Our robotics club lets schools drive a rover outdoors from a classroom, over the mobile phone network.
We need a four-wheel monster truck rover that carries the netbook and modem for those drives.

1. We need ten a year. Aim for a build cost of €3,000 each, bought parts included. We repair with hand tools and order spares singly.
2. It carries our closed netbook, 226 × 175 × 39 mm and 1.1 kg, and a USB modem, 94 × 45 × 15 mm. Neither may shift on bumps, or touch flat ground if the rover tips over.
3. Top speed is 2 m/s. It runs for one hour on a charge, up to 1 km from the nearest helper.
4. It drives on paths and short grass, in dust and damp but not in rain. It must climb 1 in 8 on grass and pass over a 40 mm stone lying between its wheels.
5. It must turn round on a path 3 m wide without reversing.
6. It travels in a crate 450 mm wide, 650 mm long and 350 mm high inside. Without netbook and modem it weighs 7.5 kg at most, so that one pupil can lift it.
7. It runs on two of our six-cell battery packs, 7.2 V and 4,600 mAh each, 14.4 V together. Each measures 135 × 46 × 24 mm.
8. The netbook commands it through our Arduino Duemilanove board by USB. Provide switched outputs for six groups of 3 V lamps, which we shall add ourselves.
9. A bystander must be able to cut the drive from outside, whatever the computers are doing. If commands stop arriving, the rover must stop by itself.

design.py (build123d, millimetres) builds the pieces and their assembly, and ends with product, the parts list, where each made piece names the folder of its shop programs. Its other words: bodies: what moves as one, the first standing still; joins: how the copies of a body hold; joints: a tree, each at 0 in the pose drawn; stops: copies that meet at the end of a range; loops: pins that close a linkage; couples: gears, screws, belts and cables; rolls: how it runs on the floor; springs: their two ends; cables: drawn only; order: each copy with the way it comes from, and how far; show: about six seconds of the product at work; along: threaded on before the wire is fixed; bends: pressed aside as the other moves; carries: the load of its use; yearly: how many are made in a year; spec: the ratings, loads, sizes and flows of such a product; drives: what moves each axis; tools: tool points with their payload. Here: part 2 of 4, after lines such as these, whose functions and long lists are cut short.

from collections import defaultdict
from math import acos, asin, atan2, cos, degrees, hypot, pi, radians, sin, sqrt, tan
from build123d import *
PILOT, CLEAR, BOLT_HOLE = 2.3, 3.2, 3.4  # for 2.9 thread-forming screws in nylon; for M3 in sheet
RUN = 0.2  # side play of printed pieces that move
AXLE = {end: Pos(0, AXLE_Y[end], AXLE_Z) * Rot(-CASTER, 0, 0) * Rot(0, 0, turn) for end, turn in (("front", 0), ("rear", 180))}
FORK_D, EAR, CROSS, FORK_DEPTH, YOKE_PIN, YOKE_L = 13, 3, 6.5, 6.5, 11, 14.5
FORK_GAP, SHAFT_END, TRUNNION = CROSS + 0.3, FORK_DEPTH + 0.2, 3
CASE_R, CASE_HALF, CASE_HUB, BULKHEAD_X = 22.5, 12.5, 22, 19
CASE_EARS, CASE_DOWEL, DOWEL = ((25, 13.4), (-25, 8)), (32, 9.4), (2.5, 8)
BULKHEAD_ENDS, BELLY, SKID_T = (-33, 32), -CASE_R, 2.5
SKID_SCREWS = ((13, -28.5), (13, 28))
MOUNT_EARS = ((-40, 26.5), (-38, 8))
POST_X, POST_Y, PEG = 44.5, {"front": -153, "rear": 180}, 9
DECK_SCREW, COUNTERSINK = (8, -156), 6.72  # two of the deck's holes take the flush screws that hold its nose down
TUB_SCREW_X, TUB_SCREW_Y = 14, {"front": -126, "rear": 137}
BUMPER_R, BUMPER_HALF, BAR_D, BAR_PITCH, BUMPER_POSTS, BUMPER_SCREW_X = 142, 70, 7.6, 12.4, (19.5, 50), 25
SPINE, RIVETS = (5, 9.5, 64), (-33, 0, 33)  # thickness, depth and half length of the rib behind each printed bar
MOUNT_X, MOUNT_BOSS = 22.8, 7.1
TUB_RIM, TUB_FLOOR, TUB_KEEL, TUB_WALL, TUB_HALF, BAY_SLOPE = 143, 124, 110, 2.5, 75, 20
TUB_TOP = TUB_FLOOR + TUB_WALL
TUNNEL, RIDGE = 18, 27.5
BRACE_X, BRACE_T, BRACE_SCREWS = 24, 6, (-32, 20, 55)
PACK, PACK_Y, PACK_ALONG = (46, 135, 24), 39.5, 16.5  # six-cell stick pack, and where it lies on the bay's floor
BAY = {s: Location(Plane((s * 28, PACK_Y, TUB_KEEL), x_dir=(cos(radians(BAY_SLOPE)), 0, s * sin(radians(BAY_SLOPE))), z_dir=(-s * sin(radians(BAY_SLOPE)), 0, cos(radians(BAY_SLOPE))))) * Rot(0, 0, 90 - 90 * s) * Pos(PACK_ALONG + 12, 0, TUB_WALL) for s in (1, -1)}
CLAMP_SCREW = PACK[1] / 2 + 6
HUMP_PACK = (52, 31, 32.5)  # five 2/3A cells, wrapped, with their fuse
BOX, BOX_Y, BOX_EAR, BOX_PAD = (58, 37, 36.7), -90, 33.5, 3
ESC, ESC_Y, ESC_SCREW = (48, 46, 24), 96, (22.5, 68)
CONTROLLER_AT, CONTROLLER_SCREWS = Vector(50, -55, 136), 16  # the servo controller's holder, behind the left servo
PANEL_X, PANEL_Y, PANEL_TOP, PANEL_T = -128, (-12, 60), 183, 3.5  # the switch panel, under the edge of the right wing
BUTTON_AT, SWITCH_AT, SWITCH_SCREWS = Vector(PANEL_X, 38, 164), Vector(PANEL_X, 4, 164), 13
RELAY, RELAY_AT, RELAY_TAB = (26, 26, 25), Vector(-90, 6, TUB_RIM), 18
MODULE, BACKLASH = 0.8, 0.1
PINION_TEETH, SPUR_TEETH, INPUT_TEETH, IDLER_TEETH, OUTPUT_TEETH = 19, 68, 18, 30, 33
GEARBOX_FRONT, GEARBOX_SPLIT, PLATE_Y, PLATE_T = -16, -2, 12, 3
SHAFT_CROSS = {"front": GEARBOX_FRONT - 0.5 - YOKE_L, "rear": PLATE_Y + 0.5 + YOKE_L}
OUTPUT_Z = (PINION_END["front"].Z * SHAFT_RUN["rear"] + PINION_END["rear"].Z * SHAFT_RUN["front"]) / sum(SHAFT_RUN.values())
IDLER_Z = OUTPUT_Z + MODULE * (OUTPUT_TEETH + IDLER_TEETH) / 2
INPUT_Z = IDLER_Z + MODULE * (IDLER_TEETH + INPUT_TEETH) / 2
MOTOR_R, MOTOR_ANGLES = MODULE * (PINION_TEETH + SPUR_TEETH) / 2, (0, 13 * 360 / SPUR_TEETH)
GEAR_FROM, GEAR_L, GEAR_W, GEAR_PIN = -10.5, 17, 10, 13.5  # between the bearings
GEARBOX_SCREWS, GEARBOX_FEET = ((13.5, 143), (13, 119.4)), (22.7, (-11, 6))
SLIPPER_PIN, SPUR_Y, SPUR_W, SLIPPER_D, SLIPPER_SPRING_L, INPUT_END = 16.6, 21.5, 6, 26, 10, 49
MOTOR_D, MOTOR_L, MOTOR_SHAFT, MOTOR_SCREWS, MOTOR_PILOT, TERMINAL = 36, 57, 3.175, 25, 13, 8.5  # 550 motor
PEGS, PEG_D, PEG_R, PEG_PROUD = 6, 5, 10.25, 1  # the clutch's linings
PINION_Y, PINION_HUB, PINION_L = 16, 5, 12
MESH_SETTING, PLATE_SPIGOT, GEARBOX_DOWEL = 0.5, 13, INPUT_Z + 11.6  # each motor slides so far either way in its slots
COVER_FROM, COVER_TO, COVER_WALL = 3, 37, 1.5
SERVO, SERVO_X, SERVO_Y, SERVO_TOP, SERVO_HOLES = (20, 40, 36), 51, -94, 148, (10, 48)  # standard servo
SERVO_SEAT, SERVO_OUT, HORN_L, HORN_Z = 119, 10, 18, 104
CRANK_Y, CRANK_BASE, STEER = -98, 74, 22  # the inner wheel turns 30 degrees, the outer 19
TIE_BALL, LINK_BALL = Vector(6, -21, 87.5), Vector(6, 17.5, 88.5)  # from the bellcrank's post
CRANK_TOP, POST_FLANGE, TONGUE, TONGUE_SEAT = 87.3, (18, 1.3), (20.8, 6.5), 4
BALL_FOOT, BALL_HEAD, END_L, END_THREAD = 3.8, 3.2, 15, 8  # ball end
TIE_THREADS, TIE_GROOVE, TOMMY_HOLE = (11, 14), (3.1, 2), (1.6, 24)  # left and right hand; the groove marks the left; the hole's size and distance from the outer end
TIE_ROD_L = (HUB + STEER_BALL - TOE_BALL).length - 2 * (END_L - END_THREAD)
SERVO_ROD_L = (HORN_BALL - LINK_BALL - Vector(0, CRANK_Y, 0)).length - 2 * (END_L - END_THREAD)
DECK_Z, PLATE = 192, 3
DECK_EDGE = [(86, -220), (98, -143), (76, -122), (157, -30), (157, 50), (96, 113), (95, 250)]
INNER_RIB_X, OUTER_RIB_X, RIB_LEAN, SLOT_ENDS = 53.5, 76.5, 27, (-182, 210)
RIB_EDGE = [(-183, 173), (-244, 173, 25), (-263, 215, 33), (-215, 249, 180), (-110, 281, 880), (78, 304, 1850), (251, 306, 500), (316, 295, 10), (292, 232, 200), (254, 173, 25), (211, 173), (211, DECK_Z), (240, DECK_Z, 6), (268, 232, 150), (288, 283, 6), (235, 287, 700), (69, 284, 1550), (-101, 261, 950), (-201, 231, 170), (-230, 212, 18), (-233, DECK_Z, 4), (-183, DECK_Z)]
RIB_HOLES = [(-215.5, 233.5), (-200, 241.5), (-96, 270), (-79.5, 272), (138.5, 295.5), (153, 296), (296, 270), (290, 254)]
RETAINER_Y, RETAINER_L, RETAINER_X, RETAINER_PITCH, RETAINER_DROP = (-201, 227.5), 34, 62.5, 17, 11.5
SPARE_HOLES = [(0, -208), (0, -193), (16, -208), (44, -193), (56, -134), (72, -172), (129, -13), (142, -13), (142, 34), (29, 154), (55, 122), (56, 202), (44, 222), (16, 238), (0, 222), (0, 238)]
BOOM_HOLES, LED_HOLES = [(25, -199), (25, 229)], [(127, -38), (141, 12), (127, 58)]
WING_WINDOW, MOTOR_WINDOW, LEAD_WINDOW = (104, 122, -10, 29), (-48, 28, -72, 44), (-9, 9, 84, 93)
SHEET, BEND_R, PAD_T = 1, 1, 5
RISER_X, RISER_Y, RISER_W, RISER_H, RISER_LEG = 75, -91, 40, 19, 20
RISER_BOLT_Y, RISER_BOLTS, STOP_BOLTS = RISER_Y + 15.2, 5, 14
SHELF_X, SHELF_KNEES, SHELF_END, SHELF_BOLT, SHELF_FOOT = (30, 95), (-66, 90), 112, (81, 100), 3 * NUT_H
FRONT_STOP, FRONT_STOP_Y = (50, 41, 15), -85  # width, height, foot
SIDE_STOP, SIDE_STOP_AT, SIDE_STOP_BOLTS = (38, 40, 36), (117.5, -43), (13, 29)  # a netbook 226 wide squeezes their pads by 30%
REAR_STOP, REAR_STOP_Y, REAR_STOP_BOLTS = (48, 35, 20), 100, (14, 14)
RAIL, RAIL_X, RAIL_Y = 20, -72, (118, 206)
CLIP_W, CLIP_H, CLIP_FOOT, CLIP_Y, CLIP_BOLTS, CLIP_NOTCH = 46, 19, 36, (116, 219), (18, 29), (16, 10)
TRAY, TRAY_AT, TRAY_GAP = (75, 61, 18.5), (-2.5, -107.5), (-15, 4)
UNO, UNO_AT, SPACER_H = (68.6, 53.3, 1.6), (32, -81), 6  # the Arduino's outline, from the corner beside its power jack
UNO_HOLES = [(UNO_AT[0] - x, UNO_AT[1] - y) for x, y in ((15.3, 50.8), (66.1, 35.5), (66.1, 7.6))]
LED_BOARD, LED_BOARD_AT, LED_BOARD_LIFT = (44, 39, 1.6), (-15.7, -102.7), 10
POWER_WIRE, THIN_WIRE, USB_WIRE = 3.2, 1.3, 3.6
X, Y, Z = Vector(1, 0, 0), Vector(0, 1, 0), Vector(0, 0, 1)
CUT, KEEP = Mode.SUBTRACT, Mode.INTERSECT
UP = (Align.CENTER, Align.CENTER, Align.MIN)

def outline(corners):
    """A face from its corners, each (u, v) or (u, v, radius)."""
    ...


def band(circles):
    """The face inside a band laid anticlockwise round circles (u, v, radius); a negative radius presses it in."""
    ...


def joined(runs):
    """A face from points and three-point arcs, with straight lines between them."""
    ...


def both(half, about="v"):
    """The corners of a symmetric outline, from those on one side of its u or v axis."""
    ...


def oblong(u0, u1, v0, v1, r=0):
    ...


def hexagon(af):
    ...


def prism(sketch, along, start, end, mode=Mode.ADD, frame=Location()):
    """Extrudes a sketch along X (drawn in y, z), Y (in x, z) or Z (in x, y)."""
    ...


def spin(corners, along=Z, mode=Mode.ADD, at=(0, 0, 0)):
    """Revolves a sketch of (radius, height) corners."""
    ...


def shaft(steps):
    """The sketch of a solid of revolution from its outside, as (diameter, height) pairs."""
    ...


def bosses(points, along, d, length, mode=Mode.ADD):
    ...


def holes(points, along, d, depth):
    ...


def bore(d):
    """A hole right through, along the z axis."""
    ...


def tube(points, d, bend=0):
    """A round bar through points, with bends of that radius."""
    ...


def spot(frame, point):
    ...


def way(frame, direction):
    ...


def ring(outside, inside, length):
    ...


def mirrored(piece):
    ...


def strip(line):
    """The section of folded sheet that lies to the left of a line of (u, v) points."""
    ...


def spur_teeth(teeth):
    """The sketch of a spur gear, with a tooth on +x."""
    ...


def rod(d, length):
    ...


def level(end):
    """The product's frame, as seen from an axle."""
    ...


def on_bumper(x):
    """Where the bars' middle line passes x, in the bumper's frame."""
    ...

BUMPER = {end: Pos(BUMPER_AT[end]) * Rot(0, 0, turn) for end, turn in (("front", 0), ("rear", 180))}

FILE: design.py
BUMPER_SEAT, BUMPER_HEAD = on_bumper(BUMPER_SCREW_X).Y + 8.5, on_bumper(BUMPER_SCREW_X).Y - 1.5
BUMPER_SCREWS = [(s * BUMPER_SCREW_X, t * BAR_PITCH / 2) for s in (1, -1) for t in (1, -1)]


def make_bumper():
    with BuildPart() as bumper:
        for t in (1, -1):
            path = Edge.make_three_point_arc(*(on_bumper(x) + Z * (t * BAR_PITCH / 2) for x in (-BUMPER_HALF, 0, BUMPER_HALF)))
            sweep(Face(Wire.make_circle(BAR_D / 2, Plane(path @ 0, z_dir=path % 0))), path)
        chamfer([e for f in bumper.faces().filter_by(GeomType.PLANE) for e in f.edges()], 1)
        for end in bumper.faces().filter_by(GeomType.PLANE):
            holes([end.center()], -end.normal_at(), 4, 0.8)
        thick, deep, half = SPINE
        spine = joined([[on_bumper(x) for x in (-half, 0, half)], [on_bumper(half) + Y * 2.5, Y * deep, on_bumper(-half) + Y * 2.5]])
        for t in (1, -1):
            prism(spine, Z, (t * BAR_PITCH - thick) / 2, (t * BAR_PITCH + thick) / 2)
            for x in RIVETS:  # mock rivet heads, each in a shallow ring
                inward = (Y * BUMPER_R - on_bumper(x)).normalized()
                face = on_bumper(x) + Z * (t * BAR_PITCH / 2) - inward * (BAR_D / 2 + 0.1)
                spin(oblong(1.1, 2.1, 0, 1.1), inward, CUT, face)
        bosses([on_bumper(s * x) - Z * (BAR_PITCH / 2) for x in BUMPER_POSTS for s in (1, -1)], Z, BAR_D - 0.8, BAR_PITCH)
        bosses([(x, BUMPER_SEAT, z) for x, z in BUMPER_SCREWS], -Y, BAR_D - 0.2, 8.5)
        holes([(x, BUMPER_SEAT, z) for x, z in BUMPER_SCREWS], Y, 7.8, 3)
        holes([(x, BUMPER_SEAT, z) for x, z in BUMPER_SCREWS], -Y, CLEAR, 14)
        holes([(x, BUMPER_HEAD, z) for x, z in BUMPER_SCREWS], -Y, 5.7, 6)
    return bumper.part


def bumper_mount(end, hoop, knee):
    """Two looped tubes a side from the bulkheads' ears to the bumper; hoop and knee are (y, z) of their bends."""
    frame = level(end) * BUMPER[end]
    back = way(frame, Y)
    (y0, z0), (y1, z1) = MOUNT_EARS
    with BuildPart() as mount:
        for s in (1, -1):
            x = s * MOUNT_X
            top, low = (spot(frame, (s * BUMPER_SCREW_X, BUMPER_SEAT, t * BAR_PITCH / 2)) for t in (1, -1))
            tube([Vector(x, y0, z0), Vector(x, *hoop), top + back * 6], 6.6, 5)
            tube([Vector(x, y1, z1), Vector(x, *knee), low + back * 6], 6.2, 5)
            bosses([top, low], back, 7.2, 9)
            bosses([(s * (BULKHEAD_X + 0.1), y, z) for y, z in MOUNT_EARS], X * s, 7.6, MOUNT_BOSS)
        prism(oblong(-BUMPER_SCREW_X, BUMPER_SCREW_X, -BAR_PITCH / 2 - 2, BAR_PITCH / 2 + 2), Y, BUMPER_SEAT + 2, BUMPER_SEAT + 5, frame=frame)
        bosses([(0.1 - CASE_HALF, y0, z0)], X, 8, 2 * CASE_HALF - 0.2)
        tube([Vector(0, y0, z0), spot(frame, (0, BUMPER_SEAT + 3.5, 0))], 5)
        holes([(-30, y0, z0)], X, PILOT, 60)
        for s in (1, -1):
            holes([(s * BULKHEAD_X, y, z) for y, z in MOUNT_EARS], X * s, CLEAR, 12)
        holes([spot(frame, (x, BUMPER_SEAT, z)) for x, z in BUMPER_SCREWS], back, PILOT, 8)
    return mount.part


def make_front_bumper_mount():
    return bumper_mount("front", (-53, 51), (-50, 24))


def make_rear_bumper_mount():
    return bumper_mount("rear", (-84, 66), (-84, 33))


# ================================================================ Tub, braces, battery holders

def tub_form(wall):
    """The tub's outside, or with a wall the room inside it."""
    slope, rise = tan(radians(BAY_SLOPE)), wall / cos(radians(BAY_SLOPE))
    keel = (TUNNEL, TUB_KEEL) if not wall else (RIDGE, TUB_KEEL + rise)
    with BuildPart() as form:
        prism(both([(19 - wall, -133 + wall, 4 - wall), (21 - wall, -123 + wall, 3 + wall), (64 - wall * 0.8, -123 + wall, 9 - wall), (TUB_HALF - wall, -76, 20), (TUB_HALF - wall, 131 - wall, 9 - wall), (21 - wall, 134 - wall, 3 + wall), (19 - wall, 144 - wall, 4 - wall)]), Z, TUB_KEEL, TUB_RIM + wall)
        prism(both([(keel[0], TUB_FLOOR + wall), keel, (28, keel[1]), (80, keel[1] + 52 * slope), (80, TUB_RIM + 5)]), Y, -140, 150, KEEP)
        prism([(-140, TUB_FLOOR + wall), (-66 + wall / 2, TUB_FLOOR + wall), (-50 + wall / 2, TUB_KEEL + wall), (122 - wall / 2, TUB_KEEL + wall), (129 - wall / 2, TUB_FLOOR + wall), (150, TUB_FLOOR + wall), (150, TUB_RIM + 5), (-140, TUB_RIM + 5)], X, -80, 80, KEEP)
    return form.part


SERVO_SCREWS = [(i * SERVO_HOLES[0] / 2, j * SERVO_HOLES[1] / 2) for i in (1, -1) for j in (1, -1)]


CONTROLLER_FEET = [CONTROLLER_AT + X * (t * CONTROLLER_SCREWS) for t in (1, -1)]


def switch_panel():
    """An outrigger on the tub's right wall: a floor for the relay, and a wall for the stop button and the servo switch."""
    (y0, y1), wall = PANEL_Y, 1 - TUB_HALF
    with BuildPart() as panel:
        prism(oblong(PANEL_X, wall, y0, y1), Z, TUB_RIM - TUB_WALL, TUB_RIM)
        prism([(y0, TUB_RIM), (y1, TUB_RIM), (y1, PANEL_TOP, 2), (y0, PANEL_TOP, 2)], X, PANEL_X, PANEL_X + PANEL_T)
        for y in (y0, y1 - TUB_WALL):
            prism([(wall, TUB_RIM - 13), (wall, TUB_RIM), (PANEL_X + PANEL_T, PANEL_TOP - 3), (PANEL_X + PANEL_T, TUB_RIM - TUB_WALL)], Y, y, y + TUB_WALL)
        screws_at = [SWITCH_AT + Z * (t * SWITCH_SCREWS) for t in (1, -1)]
        bosses(screws_at, X, 6.5, 9)
        holes(screws_at, X, PILOT, 9)
        prism(oblong(SWITCH_AT.Y - 7.3, SWITCH_AT.Y + 7.3, SWITCH_AT.Z - 9.3, SWITCH_AT.Z + 9.3, 1), X, PANEL_X, PANEL_X + PANEL_T, CUT)
        holes([BUTTON_AT], X, 16.3, PANEL_T)  # 16 mm panel switch
        bosses([RELAY_AT + Y * RELAY_TAB], -Z, 7, 9)
        holes([RELAY_AT + Y * RELAY_TAB], -Z, PILOT, 9)
    return panel.part


def make_tub():
    outside, room = tub_form(0), tub_form(TUB_WALL)
    feet = [(s * GEARBOX_FEET[0], y, TUB_KEEL) for s in (1, -1) for y in GEARBOX_FEET[1]]
    with BuildPart() as tub:
        add(outside)
        add(room, mode=CUT)
        chamfer(tub.edges().group_by(Axis.Z)[-1], 0.6)
        add(switch_panel())
        for foot, height in zip(CONTROLLER_FEET, (10, 21)):
            bosses([foot], -Z, 7, height)
        holes(CONTROLLER_FEET, -Z, PILOT, 9.5)
        for s in (1, -1):
            x = s * SERVO_X
            prism(oblong(x - 12.5, x + 12.5, SERVO_Y - 27.5, SERVO_Y + 27.5, 3), Z, SERVO_SEAT, TUB_TOP + 1.5)
            prism(oblong(x - 10.2, x + 10.2, SERVO_Y - 20.2, SERVO_Y + 20.2), Z, SERVO_SEAT, TUB_RIM, CUT)  # standard servo
            prism(oblong(x - 2.3, x + 2.3, SERVO_Y - 23.4, SERVO_Y - 19, 1), Z, SERVO_SEAT, TUB_RIM, CUT)  # passes its lead and grommet
            holes([(x + u, SERVO_Y + v, SERVO_SEAT) for u, v in SERVO_SCREWS], Z, PILOT, 8)
            holes([spot(BAY[s], (0, t * CLAMP_SCREW, 1)) for t in (1, -1)], way(BAY[s], -Z), CLEAR, TUB_WALL + 2)
        bosses([(s * BOX_EAR, BOX_Y, TUB_TOP) for s in (1, -1)], -Z, 7, 8)
        prism(oblong(-TUNNEL, TUNNEL, GEARBOX_FRONT - 10, INPUT_END + 4), Z, TUB_KEEL, TUB_RIM, CUT)
        holes([(s * BOX_EAR, BOX_Y, TUB_TOP) for s in (1, -1)] + [(s * ESC_SCREW[0], ESC_SCREW[1], TUB_TOP) for s in (1, -1)], -Z, PILOT, 8)
        holes([(s * BRACE_X, y, TUB_KEEL) for s in (1, -1) for y in BRACE_SCREWS], Z, PILOT, 10)
        holes([(s * TUB_SCREW_X, y, TUB_FLOOR) for s in (1, -1) for y in TUB_SCREW_Y.values()], Z, CLEAR, TUB_WALL)
        holes([(s * TUB_SCREW_X, y, TUB_TOP) for s in (1, -1) for y in TUB_SCREW_Y.values()], Z, 6, TUB_RIM - TUB_TOP)
        holes(feet, Z, CLEAR, 20)
        holes(feet, Z, 6, 10)
    return tub.part


BRACE_FOOT = 4.5


def make_brace():
    x0, x1, under = BRACE_X - BRACE_T / 2, BRACE_X + BRACE_T / 2, BELLY - SKID_T
    top = [(-140, 77), (-130, 74), (-104, 74, 10), (-68, 91, 30), (-44, TUB_KEEL), (70, TUB_KEEL), (118, 86, 12), (140, 84.5)]
    low = [(140, 79), (126, 75, 8), (64, TUB_KEEL - 10, 30), (-40, TUB_KEEL - 10, 30), (-66, 80, 30), (-102, 67.5, 15), (-128, 68, 8), (-140, 74)]
    pockets = [[(-99, 71), (-70, 81.5), (-74, 85), (-100, 73.5)], [(-66, 83.5), (-50, 95.5), (-56, 97), (-69, 87)], [(-47, 98), (-38, 103), (-37, 107.5), (-44, 107), (-53, 99)], oblong(-26, 14, 102.5, 107.5), oblong(26, 50, 102.5, 107.5), [(61, 102.5), (76, 97.5), (84, 100), (69, 107.5), (61, 107.5)], [(80, 96), (98, 89), (102, 91), (87, 98.5)], [(101, 87.5), (125, 78), (132, 81), (117, 83.5), (105, 89.5)]]
    with BuildPart() as brace:
        prism(top + low, X, x0, x1)
        for pocket in pockets:
            prism(pocket, X, x1 - 2, x1, CUT)
        for end, s in (("front", 1), ("rear", -1)):
            x, y = SKID_SCREWS[1]
            prism(oblong(s * (x - 4.5), s * (x1 - 0.01), y - 4.5, y + 4.5), Z, under - BRACE_FOOT, under, frame=AXLE[end])
            prism(oblong(0, s * 30, y - 8, y + 4.2), Z, under, under + 5, CUT, AXLE[end])
            holes([spot(AXLE[end], (s * x, y, under))], way(AXLE[end], -Z), CLEAR, BRACE_FOOT)
        bosses([(BRACE_X, y, TUB_KEEL) for y in BRACE_SCREWS], -Z, 7, 10)
        holes([(BRACE_X, y, TUB_KEEL) for y in BRACE_SCREWS], -Z, CLEAR, 10)
        holes([(BRACE_X, y, TUB_KEEL - 10) for y in BRACE_SCREWS], -Z, 7, 1)  # flat seats for the heads
    return brace.part


def make_mirrored_brace():
    return mirrored(make_brace())


def pack_section(room=0.0):
    return band([(s * (PACK[0] - PACK[2]) / 2, PACK[2] / 2, PACK[2] / 2 + room) for s in (-1, 1)])


def make_drive_pack():
    with BuildPart() as pack:
        prism(pack_section(), Y, -PACK[1] / 2, PACK[1] / 2)
        chamfer(pack.edges().group_by(Axis.Y)[0] + pack.edges().group_by(Axis.Y)[-1], 0.5)
    return pack.part


def make_pack_clamp():
    """Hooks over one end of a pack, whose end face lies at y = 0."""
    screw = CLAMP_SCREW - PACK[1] / 2
    with BuildPart() as clamp:
        prism(both([(19, 0), (20, PACK[2] + 2, 10)]), Y, -3.5, 2.2)
        prism(pack_section(0.02), Y, -3.5, 0.1, CUT)
        prism(both([(21, 0), (21, PACK[2] + 2), (15, PACK[2] + 2), (15, PACK[2] / 2)]), Y, -3.5, 0.1, CUT)  # leaves the hook blunt ends
        prism([(2, 0), (screw + 4, 0), (screw + 4, 12, 2), (2, PACK[2] - 4)], X, -5, 5)
        for s in (1, -1):  # open below, so that the clamp drops over the pack's leads
            prism(oblong(s * 8, s * 15, -3, 19, 2), Y, 0, 3, CUT)
        holes([(0, screw, 0)], Z, PILOT, 11.5)
    return clamp.part


def make_battery_box():
    w, l, h = BOX
    with BuildPart() as box:
        prism(oblong(-w / 2, w / 2, -l / 2, l / 2, 4), Z, 0, h)
        fillet(box.edges().group_by(Axis.Z)[-1], 3)
        prism(band([(-BOX_EAR, 0, 4), (BOX_EAR, 0, 4)]), Z, 0, 2.5)
        prism(oblong(2 - w / 2, w / 2 - 2, 2 - l / 2, l / 2 - 2, 2), Z, 0, h - 2, CUT)
        holes([(s * BOX_EAR, 0, 0) for s in (1, -1)], Z, CLEAR, 2.5)
        prism(oblong(-19, -13, -4, 15, 2.9), Y, l / 2 - 3, l / 2 + 1, CUT)  # open below, so that the box drops over the battery's lead
    return box.part


def make_servo_battery():
    w, l, h = HUMP_PACK
    r = 8.8
    with BuildPart() as battery:
        prism(band([(r - w / 2, r, r), (w / 2 - r, r, r), ((w / 2 - r) / 2, h - r, r), ((r - w / 2) / 2, h - r, r)]), Y, -l / 2, l / 2)
    return battery.part


def make_battery_pad():  # the box squeezes it by a quarter on the battery
    with BuildPart() as part:
        prism(oblong(-20, 20, -16, 16, 2), Z, 0, BOX_PAD)
    return part.part


BUTTON_THREAD, BUTTON_NUT = 11, 3


def make_stop_button():  # its panel face is z = 0
    with BuildPart() as button:
        spin(shaft([(14, -28), (14, -BUTTON_THREAD), (16, -BUTTON_THREAD), (16, 0), (22, 0), (22, 4), (13, 4), (13, 11)]))
        spin([(0, 11), (15, 11, 1), (15, 20, 4), (0, 22)])
        with Locations(*[(0, s * 4, -30) for s in (1, -1)]):
            Box(2.8, 0.8, 4)  # terminals
    return button.part


def make_servo_switch():  # its panel face is z = 0
    with BuildPart() as switch:
        prism(oblong(-SWITCH_SCREWS - 4, SWITCH_SCREWS + 4, -9, 9, 2), Z, 0, 2)
        prism(oblong(-9, 9, -7, 7, 1), Z, -15, 0)
        prism(oblong(-5, 0, 1, 5, 1), Z, 2, 7)  # slider
        prism(oblong(-4.1, 4.1, -5.5, -2.7), Z, -8, 2, CUT)  # charging socket
        holes([(t * SWITCH_SCREWS, 0, 0) for t in (1, -1)], Z, CLEAR, 2)
    return switch.part


RELAY_BLADES = {"in": (7, 8), "out": (7, -8), "coil": (-7, 8), "return": (-7, -8)}


def make_relay():
    w, l, h = RELAY
    with BuildPart() as relay:
        prism(oblong(-w / 2, w / 2, -l / 2, l / 2, 2), Z, 0, h)
        prism(band([(0, 0, 5), (0, RELAY_TAB, 5)]), Z, 0, 2.5)
        holes([(0, RELAY_TAB, 0)], Z, CLEAR, 2.5)
        with Locations(*[(x, y, h) for x, y in RELAY_BLADES.values()]):
            Box(0.8, 6.3, 5, align=UP)
    return relay.part


def make_speed_controller():
    w, l, h = ESC
    with BuildPart() as esc:
        prism(oblong(-w / 2, w / 2, -l / 2, l / 2, 3), Z, 0, h - 6)
        with Locations((0, -3, h - 6)), GridLocations(5, 0, 8, 1):
            Box(2, l - 14, 6, align=UP)
        bosses([(s * 15, l / 2 - 4, h - 6) for s in (1, -1)], Z, 7, 12)
        for s in (1, -1):
            prism(band([(s * ESC_SCREW[0], ESC_SCREW[1] - ESC_Y, 3.6), (s * (ESC_SCREW[0] - 3), 2 - l / 2, 4)]), Z, 0, 2.5)
        holes([(s * ESC_SCREW[0], ESC_SCREW[1] - ESC_Y, 0) for s in (1, -1)], Z, CLEAR, 2.5)
    return esc.part


# ================================================================ Gearbox and motors

def round_spur(radius, angle):
    """(x, z) of a point so far from the spur gear's axis, turned from upright toward the truck's right."""
    return -radius * sin(radians(angle)), INPUT_Z + radius * cos(radians(angle))


MOTORS = [round_spur(MOTOR_R, a) for a in MOTOR_ANGLES]
MOTOR_WAYS = [Vector(x, z - INPUT_Z).normalized() for x, z in MOTORS]  # away from the spur, in the plate's x and z
MOTOR_HOLES = [[Vector(at) + Z.cross(out) * (s * MOTOR_SCREWS / 2) for s in (1, -1)] for at, out in zip(MOTORS, MOTOR_WAYS)]  # beside the spur, where a driver reaches them
COVER_HOLES = [round_spur(42.5, MOTOR_ANGLES[1] / 2), round_spur(33.5, -38)]
CASE_HOLES = [(s * x, z) for x, z in GEARBOX_SCREWS for s in (1, -1)]
GEAR_AXES = ((INPUT_Z, INPUT_TEETH), (IDLER_Z, IDLER_TEETH), (OUTPUT_Z, OUTPUT_TEETH))


def gearbox_half(face, hole):
    """From the split to the outer face; hole is that of its four screws."""
    out = Y if face > GEARBOX_SPLIT else -Y
    y0, y1 = sorted((face, GEARBOX_SPLIT))
    floor = GEAR_FROM + GEAR_L * (out == Y)
    (xa, za), (xb, zb) = GEARBOX_SCREWS
    foot_y = GEARBOX_FEET[1][out == Y]
    with BuildPart() as case:
        prism(band([(0, OUTPUT_Z, 16.5), (xb, zb, 4.6), (xa, za, 3.5), (0, INPUT_Z, 11), (-xa, za, 3.5), (-xb, zb, 4.6)]), Y, y0, y1)
        prism(band([(0, INPUT_Z + 6, 5), (0, GEARBOX_DOWEL, 3)]), Y, y0, y1)
        holes([(0, GEARBOX_SPLIT, GEARBOX_DOWEL)], out, DOWEL[0], DOWEL[1] / 2 + 1)  # with the idler pin, a dowel locates the halves
        prism(band([(s * GEARBOX_FEET[0], foot_y, 4) for s in (-1, 1)]), Z, TUB_TOP, TUB_TOP + 10.5)
        for z, teeth in GEAR_AXES:
            holes([(0, GEARBOX_SPLIT, z)], out, MODULE * (teeth + 2) + 1.4, abs(floor - GEARBOX_SPLIT))
        for z in (INPUT_Z, OUTPUT_Z):
            spin(shaft([(11.8, 0), (11, 0.4), (11, 4), (9, 4), (9, 8)]), out, CUT, (0, floor, z))  # 5 x 11 x 4 bearing
        holes([(0, floor, IDLER_Z)], out, 5, 3.6)
        holes([(x, y0, z) for x, z in CASE_HOLES], Y, hole, y1 - y0)
        holes([(s * GEARBOX_FEET[0], foot_y, TUB_TOP) for s in (1, -1)], Z, PILOT, 10.5)
    return case.part


def make_gearbox_front():
    return gearbox_half(GEARBOX_FRONT, PILOT)


def make_gearbox_rear():
    with BuildPart() as case:
        add(gearbox_half(PLATE_Y, CLEAR))
        spin([(5, 0), (PLATE_SPIGOT / 2, 0), (PLATE_SPIGOT / 2, PLATE_T - 1), (PLATE_SPIGOT / 2 - 0.5, PLATE_T - 0.5), (5, PLATE_T - 0.5)], Y, at=(0, PLATE_Y, INPUT_Z))  # centres the motor plate
    return case.part


def gear_blank(teeth, length=GEAR_L):
    tip = MODULE * (teeth + 2)
    return [(7, 0), (7, 0.5), (tip, 0.5), (tip, GEAR_W + 0.5), (10, GEAR_W + 0.5), (10, length - 0.5), (7, length - 0.5), (7, length)]


def box_gear(teeth, length, hole, pinned):
    with BuildPart() as gear:
        spin(shaft([(min(d, 10), z) for k, (d, z) in enumerate(gear_blank(teeth, length)) if k not in (3, 4)]))
        prism(spur_teeth(teeth), Z, 0.5, GEAR_W + 0.5)
        bore(hole)
        if pinned:
            holes([(-6, 0, GEAR_PIN)], X, 2, 12)
    return gear.part


IDLER_L, IDLER_BORE = GEAR_L - 0.2, 5.03


def make_input_gear():
    return box_gear(INPUT_TEETH, GEAR_L, 5, True)


def make_idler_gear():
    return box_gear(IDLER_TEETH, IDLER_L, IDLER_BORE, False)


def make_output_gear():
    return box_gear(OUTPUT_TEETH, GEAR_L, 5, True)


SHAFT_D = 4.99
INPUT_FROM, SLIPPER_FLAT, SLIPPER_THREAD = GEAR_FROM - 4, (SPUR_Y + SPUR_W - PEG_PROUD - 0.5, 2), (INPUT_END - 11, INPUT_END)  # the pressure plate follows the pegs' whole wear on the flat
INPUT_PINS = (GEAR_FROM + GEAR_PIN, SLIPPER_PIN)
OUTPUT_ENDS = (SHAFT_CROSS["front"] + SHAFT_END, SHAFT_CROSS["rear"] - SHAFT_END)
OUTPUT_PINS = (SHAFT_CROSS["front"] + YOKE_PIN, GEAR_FROM + GEAR_PIN, SHAFT_CROSS["rear"] - YOKE_PIN)


def plain_shaft(start, end):
    return [(SHAFT_D - 0.8, start), (SHAFT_D, start + 0.4), (SHAFT_D, end - 0.4), (SHAFT_D - 0.8, end)]


def make_input_shaft():
    with BuildPart() as part:
        spin(shaft(plain_shaft(INPUT_FROM, INPUT_END)))
        prism(oblong(SLIPPER_FLAT[1], 3, -3, 3), Z, SLIPPER_FLAT[0], INPUT_END, CUT)
        holes([(-3, 0, z) for z in INPUT_PINS], X, 2, 6)
    return part.part


def make_output_shaft():
    with BuildPart() as part:
        spin(shaft(plain_shaft(*OUTPUT_ENDS)))
        holes([(-3, 0, z) for z in OUTPUT_PINS], X, 2, 6)
    return part.part

def cover_rim(less):
    """The outline of the gear cover, or one so far inside it."""
    return band([(0, INPUT_Z, 30.2 - less), (*COVER_HOLES[1], 6 - less), (*MOTORS[0], 20.5 - less), (*MOTORS[1], 20.5 - less), (-35.4, INPUT_Z - 16.4, -8 - less)])


PLATE_FOOT = (GEARBOX_SCREWS[1][0] + 4.6, GEARBOX_SCREWS[1][1] - 4.6, INPUT_Z - 15)  # half width, bottom and top of the tongue for the lower screws


def make_motor_plate():  # it closes the gear cover
    half, bottom, top = PLATE_FOOT
    with BuildPart() as plate:
        with BuildSketch():
            add([cover_rim(COVER_WALL + 0.4), outline([(-half, bottom, 4.6), (half, bottom, 4.6), (half, top), (-half, top)])])
            for motor, screws_at, out in zip(MOTORS, MOTOR_HOLES, MOTOR_WAYS):
                for points, d in (([motor], MOTOR_PILOT + 0.2), (screws_at, CLEAR)):
                    with Locations(*points):
                        SlotCenterToCenter(2 * MESH_SETTING, d, degrees(atan2(out.Y, out.X)), mode=CUT)
            for points, d in ((CASE_HOLES, CLEAR), (COVER_HOLES, 3), ([(0, INPUT_Z)], PLATE_SPIGOT + 0.2)):
                with Locations(*points):
                    Circle(d / 2, mode=CUT)
        extrude(amount=PLATE_T, dir=Z)
    return plate.part


SLIPPER_HUB = [(9, PLATE_Y + 0.5), (9, SPUR_Y - 3), (SLIPPER_D, SPUR_Y - 3), (SLIPPER_D, SPUR_Y - PEG_PROUD)]


def make_slipper_hub():
    with BuildPart() as hub:
        spin(shaft(SLIPPER_HUB))
        bore(5)
        holes([(-6, 0, SLIPPER_PIN)], X, 2, 12)
    return hub.part


PEG_L, PEG_GRIP = SPUR_W + 2 * PEG_PROUD, 0.08
FRICTION_PEG = [(PEG_D - 0.5, 0), (PEG_D + PEG_GRIP, 0.3), (PEG_D + PEG_GRIP, PEG_L)]
PEG_SEATS = [Vector(PEG_R, 0).rotate(Axis.Z, 360 * k / PEGS) for k in range(PEGS)]


def make_friction_peg():
    with BuildPart() as peg:
        spin(shaft(FRICTION_PEG))
    return peg.part


def make_pressure_plate():
    with BuildPart() as plate:
        with BuildSketch():
            Circle(2.58)
            split(bisect_by=Plane.YZ.offset(SLIPPER_FLAT[1] + 0.08), keep=Keep.BOTTOM)
        hole = extrude(amount=2, mode=Mode.PRIVATE)
        Cylinder(SLIPPER_D / 2, 2, align=UP)
        add(hole, mode=CUT)
    return plate.part


SLIPPER_SPRING, SPUR_BORE = (10, 1.6, 13.3), 5.03  # outside, wire, free length


def make_slipper_spring():
    return ring(SLIPPER_SPRING[0], SLIPPER_SPRING[0] - 2 * SLIPPER_SPRING[1], SLIPPER_SPRING_L)


def make_spur_gear():
    with BuildPart() as gear:
        prism(spur_teeth(SPUR_TEETH), Z, 0, SPUR_W)
        bore(SPUR_BORE)
        holes(PEG_SEATS, Z, PEG_D, SPUR_W)
    return gear.part


PINION_BLANK = [(11, 0), (11, PINION_HUB), (MODULE * (PINION_TEETH + 2), PINION_HUB), (MODULE * (PINION_TEETH + 2), PINION_L)]


def make_motor_pinion():
    with BuildPart() as gear:
        Cylinder(PINION_BLANK[0][0] / 2, PINION_HUB, align=UP)
        prism(spur_teeth(PINION_TEETH), Z, PINION_HUB, PINION_L)
        bore(MOTOR_SHAFT)
        holes([(-6, 0, PINION_HUB / 2)], X, 3, 12)
    return gear.part


def make_motor():
    """The can, behind its mounting face at z = 0."""
    with BuildPart() as can:
        spin([(0, -MOTOR_L - 4), (5, -MOTOR_L - 4), (5, -MOTOR_L), (MOTOR_D / 2, -MOTOR_L, 1), (MOTOR_D / 2, 0, 1.5), (MOTOR_PILOT / 2, 0), (MOTOR_PILOT / 2, PLATE_T), (0, PLATE_T)])
        with Locations(*[(0, s * TERMINAL, -MOTOR_L - 2.5) for s in (1, -1)]):
            Box(4, 0.8, 5)  # terminals
        bore(MOTOR_SHAFT + 0.04)
        holes([(0, 0, -6)], -Z, 23.4, MOTOR_L - 14)
        holes([(0, s * MOTOR_SCREWS / 2, 0) for s in (1, -1)], -Z, 3, 5.8)
        prism(oblong(-5, 5, -15, -10, 2), Y, -MOTOR_D, MOTOR_D, CUT)  # the fan's outlets
        holes([(s * 8, 0, -MOTOR_L) for s in (1, -1)], Z, 5, 9)  # its inlets
    return can.part


MOTOR_FLAT = 1.2


def make_motor_rotor():
    with BuildPart() as rotor:
        bosses([(0, 0, -MOTOR_L - 4)], Z, MOTOR_SHAFT - 0.01, MOTOR_L + 4 + PINION_Y + PINION_L - PLATE_Y)
        bosses([(0, 0, -6.1)], -Z, 22.8, MOTOR_L - 14.2)
        prism(oblong(MOTOR_FLAT, 2, -2, 2), Z, PLATE_T + 0.5, 20, CUT)
    return rotor.part


def make_motor_cover():
    """The ribbed duct over the brush end of a motor."""
    mouth = 12 - MOTOR_L
    ribs = [(19.55 - 0.55 * (k // 2 % 2), mouth - 2.4 * ((k + 1) // 2)) for k in range(14)]
    with BuildPart() as cover:
        spin([(MOTOR_D / 2 + 0.1, mouth), *ribs, (18.5, -MOTOR_L - 9), (14.5, -MOTOR_L - 18, 3), (11, -MOTOR_L - 19), (11, -MOTOR_L - 17.5), (13.4, -MOTOR_L - 16.7), (16.8, -MOTOR_L - 8.5), (16.8, -MOTOR_L), (MOTOR_D / 2 + 0.1, -MOTOR_L)])
    return cover.part


def shelf_top(y):
    """The height of the netbook's underside."""
    return DECK_Z + SHEET + RISER_H + (SHELF_FOOT - RISER_H) * (y - SHELF_KNEES[0]) / (SHELF_KNEES[1] - SHELF_KNEES[0])


def make_gear_cover():
    def under_netbook(room):
        prism([(0, 100), (60, 100), (60, shelf_top(60) - room), (0, shelf_top(0) - room)], X, -70, 70, KEEP)

    seat = PLATE_Y + PLATE_T
    with BuildPart() as hollow:
        prism(cover_rim(COVER_WALL), Y, COVER_FROM, COVER_TO - COVER_WALL)
        under_netbook(1.7)
    with BuildPart() as cover:
        prism(cover_rim(0), Y, COVER_FROM, COVER_TO)
        chamfer(cover.edges().group_by(Axis.Y)[-1], 1.2)
        under_netbook(0.5)
        spin([(0, COVER_TO - 1), (9, COVER_TO - 1), (7.5, INPUT_END + 2.5, 2), (0, INPUT_END + 2.5)], Y, at=(0, 0, INPUT_Z))
        add(hollow.part, mode=CUT)
        holes([(0, COVER_TO - 2, INPUT_Z)], Y, 12, INPUT_END + 3 - COVER_TO)
        prism(oblong(-60, 40, 100, MOTORS[1][1]), Y, COVER_FROM, PLATE_Y, CUT)
        prism(oblong(-PLATE_FOOT[0] - 0.3, PLATE_FOOT[0] + 0.3, 100, PLATE_FOOT[2]), Y, PLATE_Y, seat, CUT)
        bosses([(x, seat, z) for x, z in COVER_HOLES], Y, 6.4, COVER_TO - seat)
        holes([(x, seat, z) for x, z in COVER_HOLES], Y, CLEAR, COVER_TO - seat)
    return cover.part


# ================================================================ Steering

def make_servo():
    """Hangs upside down; z = 0 is the face of its lugs."""
    w, l, h = SERVO
    top = SERVO_TOP - SERVO_SEAT
    with BuildPart() as servo:
        prism(oblong(-w / 2, w / 2, -l / 2, l / 2, 1.5), Z, top - h, top - 4)
        prism(oblong(-9, 9, -27.5, 27.5, 2), Z, -2.5, 0)
        bosses([(0, SERVO_OUT, top - h)], -Z, 14, 2)
        holes([(u, v, 0) for u, v in SERVO_SCREWS], -Z, 3.4, 2.5)
        holes([(0, SERVO_OUT, top - h - 2)], Z, 6, 8)
        holes([(0, SERVO_OUT, top - h + 3)], Z, 9, 3)
    return servo.part


def make_servo_lid():
    w, l, _ = SERVO
    top = SERVO_TOP - SERVO_SEAT
    with BuildPart() as lid:
        prism(oblong(-w / 2, w / 2, -l / 2, l / 2, 1.5), Z, top - 4, top)
        chamfer(lid.edges().group_by(Axis.Z)[-1], 0.6)
        holes([(i * 7.3, j * 17.3, top) for i in (1, -1) for j in (1, -1)], -Z, 3.4, 1)
        bosses([(i * 7.3, j * 17.3, top - 1) for i in (1, -1) for j in (1, -1)], Z, 2.6, 0.8)  # the heads of the case screws
    return lid.part


SPLINE = [((2.95, 2.65)[k % 2] * cos(k * pi / 25), (2.95, 2.65)[k % 2] * sin(k * pi / 25)) for k in range(50)]  # 25-tooth servo spline
HORN_WEB = 2.5


def make_servo_output():
    nose = SERVO_TOP - SERVO[2] - HORN_Z
    with BuildPart() as output:
        prism(SPLINE, Z, HORN_WEB, nose - 2)
        spin(shaft([(5.95, nose - 2), (5.95, nose + 3.05), (8.8, nose + 3.05), (8.8, nose + 5.95)]))
        holes([(0, 0, HORN_WEB)], Z, 3, 7)
    return output.part


def make_servo_saver():
    """A horn with the overload spring in its drum."""
    nose = SERVO_TOP - SERVO[2] - HORN_Z
    with BuildPart() as horn:
        spin([(0, 0), (8, 0), (9, 1), (9, nose - 0.4), (7.3, nose - 0.4), (7.3, nose - 2.3), (0, nose - 2.3)])
        prism(band([(0, 0, 6.5), (0, HORN_L, 3.6)]), Z, 0.8, nose - 2.3)
        bosses([(0, HORN_L, 0)], Z, 6.8, 7)
        prism([(x * 1.02, y * 1.02) for x, y in SPLINE], Z, HORN_WEB, nose, CUT)
        bore(CLEAR)
        holes([(0, HORN_L, 0)], Z, PILOT, 7)
    return horn.part


POST_D = 5


def make_bellcrank():
    bottom = CRANK_BASE + POST_FLANGE[1] + 0.05
    ties, links = ([(s * p.X, p.Y, p.Z - BALL_FOOT) for s in (1, -1)] for p in (TIE_BALL, LINK_BALL))
    with BuildPart() as crank:
        bosses([(0, 0, bottom)], Z, 14, CRANK_TOP - bottom)
        prism(band([(-TIE_BALL.X, TIE_BALL.Y, 3.5), (TIE_BALL.X, TIE_BALL.Y, 3.5), (0, 0, 7.5)]), Z, bottom + 0.2, bottom + 4.2)
        prism(band([(0, 0, 7.5), (LINK_BALL.X, LINK_BALL.Y, 3.5), (-LINK_BALL.X, LINK_BALL.Y, 3.5)]), Z, links[0][2] - 5, links[0][2] - 0.4)
        bosses(ties + links, -Z, 6.8, 6.6)
        bore(POST_D + 0.2)
        holes(ties + links, -Z, PILOT, 7)
    return crank.part


POST_TOP = CRANK_TOP + RUN
CRANK_POST = [(POST_FLANGE[0], CRANK_BASE), (POST_FLANGE[0], CRANK_BASE + POST_FLANGE[1]), (POST_D, CRANK_BASE + POST_FLANGE[1]), (POST_D, POST_TOP - 0.2), (POST_D - 0.4, POST_TOP)]


def make_crank_post():
    with BuildPart() as post:
        spin(shaft(CRANK_POST))
        bore(3)
    return post.part


def make_ball_end():
    """The socket; its shank points along +x."""
    with BuildPart() as end:
        Cylinder(4.7, 3)
        spin(shaft([(2.8, 3.9), (6.4, 7), (6.4, END_L)]), X)
        Sphere(3.53, mode=CUT)
        holes([(END_L, 0, 0)], -X, 4, END_THREAD + 0.6)
    return end.part


def make_hollow_ball():
    with BuildPart() as ball:
        Sphere(3.5)
        split(bisect_by=Plane.XY.offset(BALL_HEAD), keep=Keep.BOTTOM)
        bosses([(0, 0, -BALL_FOOT)], Z, 4.2, BALL_FOOT + BALL_HEAD)
        bore(3)
    return ball.part


def make_tie_rod():
    """A turnbuckle: a pin in its cross hole turns it, and a thin nut locks it."""
    (groove, width), (hole, inset), left = TIE_GROOVE, TOMMY_HOLE, TIE_THREADS[0]
    with BuildPart() as part:
        spin(shaft([(3, 0), (4, 0.5), (4, left), (groove, left), (groove, left + width), (4, left + width), (4, TIE_ROD_L - 0.5), (3, TIE_ROD_L)]))
        holes([(-2, 0, TIE_ROD_L - inset)], X, hole, 4)
    return part.part


def make_servo_rod():
    return rod(4, SERVO_ROD_L)


# ================================================================ Deck, ribs and holders

LEAN = Vector(sin(radians(RIB_LEAN)), 0, cos(radians(RIB_LEAN)))
RETAINER_BOLTS = [(RETAINER_X, y + t * RETAINER_PITCH / 2) for y in RETAINER_Y for t in (-1, 1)]
RIB_BOLTS = [y + t * (RETAINER_L / 2 - 5) for y in RETAINER_Y for t in (-1, 1)]
RIB_BOLT_Z = DECK_Z - RETAINER_DROP
RISER_FEET = [(RISER_X + t * RISER_BOLTS, RISER_BOLT_Y) for t in (1, -1)]
SIDE_STOP_FEET = [(SIDE_STOP_AT[0] - d, SIDE_STOP_AT[1]) for d in SIDE_STOP_BOLTS]
RAIL_BOLTS = [CLIP_Y[0] + d for d in CLIP_BOLTS] + [CLIP_Y[1] - d for d in CLIP_BOLTS]


def make_deck():
    pairs = lambda points: {(s * x, y) for x, y in points for s in (1, -1)}
    bolts = pairs([*RETAINER_BOLTS, *RISER_FEET, *SIDE_STOP_FEET, SHELF_BOLT, (REAR_STOP_BOLTS[0], REAR_STOP_Y + REAR_STOP_BOLTS[1])]) | {*UNO_HOLES, *((RAIL_X, y) for y in RAIL_BOLTS)}
    lean, half = tan(radians(RIB_LEAN)), PLATE / 2 / cos(radians(RIB_LEAN)) + 0.1
    slots = ((INNER_RIB_X - PLATE / 2 - 0.1, INNER_RIB_X + PLATE / 2 + 0.1), (OUTER_RIB_X - half - PLATE * lean, OUTER_RIB_X + half))
    with BuildPart() as deck:
        with BuildSketch():
            add(outline(both([(*c, 1.5) for c in DECK_EDGE])))
            cuts = [oblong(*MOTOR_WINDOW, 4), oblong(*LEAD_WINDOW, 1.5)]
            for s in (1, -1):
                cuts += [oblong(s * x0, s * x1, y0, y1) for x0, x1 in slots for y0, y1 in ((DECK_EDGE[0][1] - 1, SLOT_ENDS[0]), (SLOT_ENDS[1], DECK_EDGE[-1][1] + 1))]
                cuts += [oblong(s * POST_X - PEG / 2, s * POST_X + PEG / 2, y - PEG / 2, y + PEG / 2, 0.5) for y in POST_Y.values()]
                cuts.append(oblong(s * WING_WINDOW[0], s * WING_WINDOW[1], *WING_WINDOW[2:], 1.5))
            add([outline(c) for c in cuts], mode=CUT)
            for points, d in ((bolts, BOLT_HOLE), (pairs(SPARE_HOLES), CLEAR), (pairs(BOOM_HOLES), 5), (pairs(LED_HOLES), 8)):
                with Locations(*sorted(points)):
                    Circle(d / 2, mode=CUT)
        extrude(amount=PLATE, dir=Z)
        with Locations(*[(x, y, PLATE) for x, y in sorted(pairs([DECK_SCREW]))]):
            CounterSinkHole(BOLT_HOLE / 2, COUNTERSINK / 2, counter_sink_angle=90)  # ISO 10642 M3
    return deck.part


def make_rib():
    with BuildPart() as rib:
        with BuildSketch():
            add(outline(RIB_EDGE))
            with Locations(*RIB_HOLES, *[(y, RIB_BOLT_Z) for y in RIB_BOLTS]):
                Circle(BOLT_HOLE / 2, mode=CUT)
        extrude(amount=PLATE, dir=Z)
    return rib.part


CLINCH_HOLE = 4.2  # M3 self-clinching nut


def retainer(flange, leg, bolt_x):
    """An angle under the deck: flange holds the ends of its level face; its leg lies on a rib's face, which passes through the origin."""
    with BuildPart() as part:
        prism(strip(flange + [leg]) if flange[0][0] > flange[1][0] else strip([leg] + flange[::-1]), Y, -RETAINER_L / 2, RETAINER_L / 2)
        holes([(bolt_x, t * RETAINER_PITCH / 2, 0) for t in (1, -1)], -Z, BOLT_HOLE, PLATE + 2 * SHEET)
        down = Vector(leg[0], 0, leg[1]).normalized()
        holes([down * RETAINER_DROP + Y * (t * (RETAINER_L / 2 - 5)) - down.cross(Y) * 2 for t in (1, -1)], down.cross(Y), CLINCH_HOLE, 4)
    return part.part


INNER_FACE, OUTER_FACE = INNER_RIB_X + PLATE / 2, Vector(OUTER_RIB_X, 0, DECK_Z) + LEAN.cross(Y) * (PLATE / 2)


def make_inner_retainer():
    return retainer([(RETAINER_X + 4 - INNER_FACE, -PLATE - SHEET), (0, -PLATE - SHEET)], (0, -19), RETAINER_X - INNER_FACE)


def make_outer_retainer():
    drop = OUTER_FACE.Z - DECK_Z + PLATE
    return retainer([(RETAINER_X - 6 - OUTER_FACE.X, -drop), (-drop * LEAN.X / LEAN.Z, -drop)], (-19 * LEAN.X, -19 * LEAN.Z), RETAINER_X - OUTER_FACE.X)


def make_riser():
    with BuildPart() as riser:
        prism(strip([(RISER_LEG, RISER_H), (0, RISER_H), (0, 0), (RISER_LEG, 0)]), X, -RISER_W / 2, RISER_W / 2)
        holes([(t * RISER_BOLTS, RISER_BOLT_Y - RISER_Y, 0) for t in (1, -1)], Z, CLINCH_HOLE, SHEET)
        holes([(t * STOP_BOLTS, RISER_BOLT_Y - RISER_Y, RISER_H) for t in (1, -1)], -Z, CLINCH_HOLE, SHEET)
    return riser.part


def make_shelf():
    with BuildPart() as shelf:
        prism(strip([(RISER_Y, RISER_H), (SHELF_KNEES[0], RISER_H), (SHELF_KNEES[1], SHELF_FOOT), (SHELF_END, SHELF_FOOT)]), X, *SHELF_X)
        prism(oblong(0, RISER_X - RISER_W / 2 - 5, RISER_Y - 5, RISER_Y + 14, 2), Z, 0, RISER_H + SHEET, CUT)  # clears the boards
        holes([(RISER_X + t * STOP_BOLTS, RISER_BOLT_Y, 0) for t in (1, -1)] + [(*SHELF_BOLT, 0)], Z, BOLT_HOLE, RISER_H + SHEET)
    return shelf.part


def make_mirrored_shelf():
    return mirrored(make_shelf())


def stop(width, height, foot, bolts, notch=None):
    """An upright tab on y = 0 with its foot toward +y."""
    with BuildPart() as part:
        prism(strip([(0, height), (0, 0), (foot, 0)]), X, -width / 2, width / 2)
        fillet(part.edges().filter_by(Axis.Y).group_by(Axis.Z)[-1], 4)
        if notch:
            prism(oblong(-notch[0] / 2, notch[0] / 2, height - notch[1], height + 5, 4), Y, -1, 2, CUT)
        holes([(x, y, 0) for x, y in bolts], Z, BOLT_HOLE, SHEET)
    return part.part


PAD_FROM = 2  # above the foot, clear of the bend


def pad(width, height, notch=None):
    with BuildPart() as part:
        prism([(-width / 2 - 1, PAD_FROM, 1), (width / 2 + 1, PAD_FROM, 1), (width / 2 + 1, height + 1, 5), (-width / 2 - 1, height + 1, 5)], Z, 0, PAD_T)
        if notch:
            prism(oblong(-notch[0] / 2, notch[0] / 2, height - notch[1], height + 8, 4), Z, 0, PAD_T, CUT)
    return part.part


def make_front_stop():
    return stop(*FRONT_STOP, [(t * STOP_BOLTS, RISER_BOLT_Y - FRONT_STOP_Y) for t in (1, -1)])


def make_side_stop():
    return stop(*SIDE_STOP, [(0, d) for d in SIDE_STOP_BOLTS])


def make_rear_stop():
    return stop(*REAR_STOP, [(t * REAR_STOP_BOLTS[0], REAR_STOP_BOLTS[1]) for t in (1, -1)])


def make_front_clip():
    return stop(CLIP_W, CLIP_H, CLIP_FOOT, [(0, d) for d in CLIP_BOLTS])


def make_rear_clip():
    return stop(CLIP_W, CLIP_H, CLIP_FOOT, [(0, d) for d in CLIP_BOLTS], CLIP_NOTCH)


def make_front_pad():
    return pad(*FRONT_STOP[:2])


def make_side_pad():
    return pad(*SIDE_STOP[:2])


def make_rear_pad():
    return pad(*REAR_STOP[:2])


def make_clip_pad():
    return pad(CLIP_W, CLIP_H)


def make_notched_pad():
    return pad(CLIP_W, CLIP_H, CLIP_NOTCH)


def make_seat_pad():
    with BuildPart() as part:
        prism(oblong(-CLIP_W / 2 - 1, CLIP_W / 2 + 1, SHEET + PAD_T, CLIP_FOOT + 1, 1), Z, 0, 3)
        holes([(0, d, 0) for d in CLIP_BOLTS], Z, 6, 3)
    return part.part


RAIL_WALL, SPACER_HOLE = 1.5, 7.1
RAIL_SPACER = (7, BOLT_HOLE, RAIL - RAIL_WALL)


def make_modem_rail():
    with BuildPart() as rail:
        prism(oblong(-RAIL / 2, RAIL / 2, -RAIL / 2, RAIL / 2), Y, *RAIL_Y)
        prism(oblong(RAIL_WALL - RAIL / 2, RAIL / 2 - RAIL_WALL, RAIL_WALL - RAIL / 2, RAIL / 2 - RAIL_WALL), Y, *RAIL_Y, CUT)
        holes([(0, y, -RAIL / 2) for y in RAIL_BOLTS], Z, BOLT_HOLE, RAIL)
        holes([(0, y, 0) for y in RAIL_BOLTS], Z, SPACER_HOLE, RAIL)  # the spacers drop in from above
    return rail.part


def make_rail_spacer():  # keeps the bolts from crushing the rail
    return ring(*RAIL_SPACER)


TRIM_X = (-40, -18)


def make_edge_trim():  # where the Arduino's lead passes the deck
    with BuildPart() as trim:
        prism([(-1.8, -1), (1, -1), (1, PLATE + 1), (-1.8, PLATE + 1), (-1.8, PLATE), (0, PLATE), (0, 0), (-1.8, 0)], X, *TRIM_X)
    return trim.part


def make_board_tray():
    w, l, h = TRAY
    inset = SHEET + BEND_R + 0.5
    with BuildPart() as tray:
        prism(strip([(-l / 2, h), (-l / 2, 0), (l / 2, 0), (l / 2, h)]), X, inset - w / 2, w / 2 - inset)
        prism(strip([(-w / 2, h), (-w / 2, 0), (0, 0)]), Y, inset - l / 2, l / 2 - inset)
        for y0, y1 in ((inset - l / 2, TRAY_GAP[0] - 4), (TRAY_GAP[1], l / 2 - inset)):
            prism(strip([(0, 0), (w / 2, 0), (w / 2, h)]), Y, y0, y1)
        holes([(x - TRAY_AT[0], y - TRAY_AT[1], 0) for x, y in UNO_HOLES], Z, BOLT_HOLE, SHEET)
    return tray.part


def make_controller_holder():
    with BuildPart() as holder:
        prism(strip([(-14, 7), (-14, 0), (13, 0)]), X, -CONTROLLER_SCREWS - 4.5, CONTROLLER_SCREWS + 4.5)
        holes([(t * CONTROLLER_SCREWS, 0, 0) for t in (1, -1)], Z, BOLT_HOLE, SHEET)
    return holder.part


def make_controller_pad():
    with BuildPart() as part:
        Box(22, 22, 1, align=UP)
    return part.part


def make_tie_bar():
    with BuildPart() as bar:
        for s in (1, -1):
            spin([(0, 0), (12, 0), (12, 3, 1.4), (0, 3)], at=(s * POST_X, 0, 0))
        prism(band([(-POST_X, 0, 8), (POST_X, 0, 8)]), Z, 3, 8)
        fillet(bar.edges().group_by(Axis.Z)[-1], 1.5)
        holes([(s * POST_X, 0, 0) for s in (1, -1)], Z, CLEAR, 8)
        holes([(s * POST_X, 0, 5.5) for s in (1, -1)], Z, 6, 3)
    return bar.part


# ================================================================ Boards and plugs

def uno(x0, x1, y0, y1, height):
    """Adds a block on the Arduino, in the coordinates of its drawing."""
    prism(oblong(-x0, -x1, -y0, -y1), Z, UNO[2], UNO[2] + height)


def make_arduino():
    with BuildPart() as board:
        prism(oblong(-UNO[0] - 0.5, 0, -UNO[1], 0, 1), Z, 0, UNO[2])
        holes([(x - UNO_AT[0], y - UNO_AT[1], 0) for x, y in UNO_HOLES], Z, CLEAR, UNO[2])
    return board.part


def make_arduino_sockets():
    with BuildPart() as sockets:
        uno(22.6, 64.8, 49.5, 52, 8.5)
        uno(31.8, 62.6, 1.3, 3.8, 8.5)
        uno(27.5, 62.5, 11.5, 21.5, 6)  # processor
        uno(0, 12, 3.3, 12.3, 11)  # power jack
        uno(15, 25, 32, 37.5, 2)  # USB bridge
    return sockets.part


USB_Y, USB_Z = 38.1, 5.5


def make_arduino_cans():
    with BuildPart() as cans:
        uno(-6.3, 10, USB_Y - 6, USB_Y + 6, 2 * USB_Z)  # USB B socket
        prism(oblong(-USB_Y - 4, -USB_Y + 4, UNO[2] + USB_Z - 3.59, UNO[2] + USB_Z + 3.59), X, -2, 7, CUT)  # its tabs grip the plug
        bosses([(-x, -9, UNO[2]) for x in (16.5, 23.5)], Z, 6.3, 5.5)
        prism(band([(-x, -26, 2.2) for x in (22, 15)]), Z, UNO[2], UNO[2] + 3.5)
    return cans.part


LED_BOARD_EDGE = [(u * LED_BOARD[0] / 2, v * LED_BOARD[1] / 2) for u, v in ((-1, 1), (-1, -1), (1, -1), (1, 1))]
LED_BOARD_EDGE += [(17, LED_BOARD[1] / 2), (17, 15, 1), (4, 15, 1), (4, LED_BOARD[1] / 2)]  # a notch over the Arduino's power socket


def make_led_board():
    t = LED_BOARD[2]
    with BuildPart() as board:
        prism(LED_BOARD_EDGE, Z, 0, t)
        holes([(x - LED_BOARD_AT[0], y - LED_BOARD_AT[1], 0) for x, y in UNO_HOLES[1:]], Z, CLEAR, t)
    return board.part


SERVO_PLUG, SOCKET_FLOOR = (7.9, 2.6, 14), 4.6  # three poles at 2.54; two cut corners key it
SOCKETS = [Vector(5, 4.2 * k, SOCKET_FLOOR) for k in range(-2, 3)]  # left servo, right servo, Arduino, 6 V, speed controller


def keyed(less=0.0):
    u, v = SERVO_PLUG[0] / 2 - less, SERVO_PLUG[1] / 2 - less
    return both([(u, -v), (u, v - 0.8), (u - 0.8, v)])


def make_servo_controller():
    with BuildPart() as board:
        Box(23, 23, 2.6, align=UP)
        with Locations((SOCKETS[0].X, 0, 2.6)):
            Box(10.4, 22, 8, align=UP)
        for socket in SOCKETS:
            prism(keyed(0.01), Z, 0, 8, CUT, Pos(socket))  # its pins grip the plugs
    return board.part


def make_servo_plug():
    with BuildPart() as plug:
        prism(keyed(), Z, 0, SERVO_PLUG[2])
    return plug.part


USB_A, USB_A_L, USB_B, USB_B_L = (16, 8), 40, (14, 11), 52


def usb_plug(nose, body, length):
    """A moulded plug along +x, whose metal nose ends at the origin."""
    with BuildPart() as plug:
        prism(oblong(-nose[0] / 2, nose[0] / 2, -nose[1] / 2, nose[1] / 2), X, 0, 12)
        prism(oblong(-body[0] / 2, body[0] / 2, -body[1] / 2, body[1] / 2, 2), X, 12, length - 10)
        spin(shaft([(body[1] - 1.5 - 1.2 * (k // 2 % 2), length - 10 + 2 * ((k + 1) // 2)) for k in range(10)]), X)
    return plug.part


def make_usb_b_plug():
    return usb_plug((8, 7.2), USB_B, USB_B_L)


def make_usb_a_plug():
    return usb_plug((12, 4.5), USB_A, USB_A_L)


# ================================================================ Standard parts

def screw(d, length, head_d, head_h, tip, rounded=False):
    """A pan-head screw with a cross recess, its head rounded or bevelled; its shank points down from z = 0."""
    rim = [(head_d / 2, head_h, head_h * 0.5)] if rounded else [(head_d / 2, head_h * 0.65), (head_d / 2 - head_h * 0.35, head_h)]
    with BuildPart() as part:
        spin([(0, -length), (tip[0] / 2, -length), (d / 2, tip[1] - length), (d / 2, 0), (head_d / 2, 0), *rim, (0, head_h)])
        with Locations((0, 0, head_h)):
            Box(head_d * 0.5, 0.7, head_h, mode=CUT)
            Box(0.7, head_d * 0.5, head_h, mode=CUT)
    return part.part


def make_tapping_screw(length):
    return screw(2.9, length, 5.5, 2.4, (0.6, 2.3))


def make_bolt(length):
    return screw(3, length, 5.6, 2.4, (2.3, 0.35), rounded=True)


def make_screw_pin(length):
    return screw(3, length, 5.5, 2, (2.2, 0.5))


def countersunk_screw(d, length, head_h, key):
    with BuildPart() as part:
        spin(shaft([(0.8 * d, -length), (d, d / 10 - length), (d, -head_h), (2.24 * d, 0)]))
        prism(hexagon(key), Z, -d / 2, 0, CUT)
    return part.part


def make_set_screw(length):
    with BuildPart() as part:
        spin(shaft([(2.3, -length), (3, 0.35 - length), (3, 0)]))
        prism(hexagon(1.5), Z, -1.5, 0, CUT)
    return part.part


def nut(d, af, height, collar=0.0):
    with BuildPart() as part:
        prism(hexagon(af), Z, 0, height)
        spin(shaft([(af, 0), (af * 1.16, af * 0.06), (af * 1.16, height - af * 0.06), (af, height)]), mode=KEEP)
        if collar:
            spin(shaft([(af - 0.5, height), (af - 1.6, height + collar)]))
        bore(d)
    return part.part


def make_clinch_nut():
    with BuildPart() as part:
        spin(shaft([(CLINCH_HOLE, -0.9), (CLINCH_HOLE, 0), (6.3, 0), (6.3, 1.5)]))
        bore(3)
    return part.part


def make_insert(d, length):
    with BuildPart() as part:
        bosses([(0, 0, 0)], -Z, d + 1, length)
        bore(d)
    return part.part


def make_pin(d, length):
    with BuildPart() as part:
        spin(shaft([(d * 0.8, 0), (d, d / 10), (d, length - d / 10), (d * 0.8, length)]))
    return part.part


def make_o_ring(bore, cord):
    with BuildPart() as part:
        Torus((bore + cord) / 2, cord / 2)
    return part.part


BEARINGS = {"Wheel": (6, 12, 4, 8), "Shaft": (5, 11, 4, 6.9), "Cup": (8, 16, 5, 10.6)}  # bore, outside, width, inner ring's outside


def make_inner_ring(kind):
    bore, _, width, split_d = BEARINGS[kind]
    return ring(split_d, bore, width)


def make_outer_ring(kind):
    _, outside, width, split_d = BEARINGS[kind]
    return ring(outside, split_d + 0.06, width)


FUSE_L = 18


def make_fuse_holder():
    with BuildPart() as holder:
        prism(oblong(-4.8, 4.8, -4.5, 8, 2), Y, -FUSE_L / 2, FUSE_L / 2)
        prism(oblong(-4, 4, -7.5, 7.5, 2), Z, 8, 15)  # the cap over the fuse
        holes([(0, -FUSE_L / 2, 0)], Y, POWER_WIRE + 0.1, FUSE_L)
    return holder.part
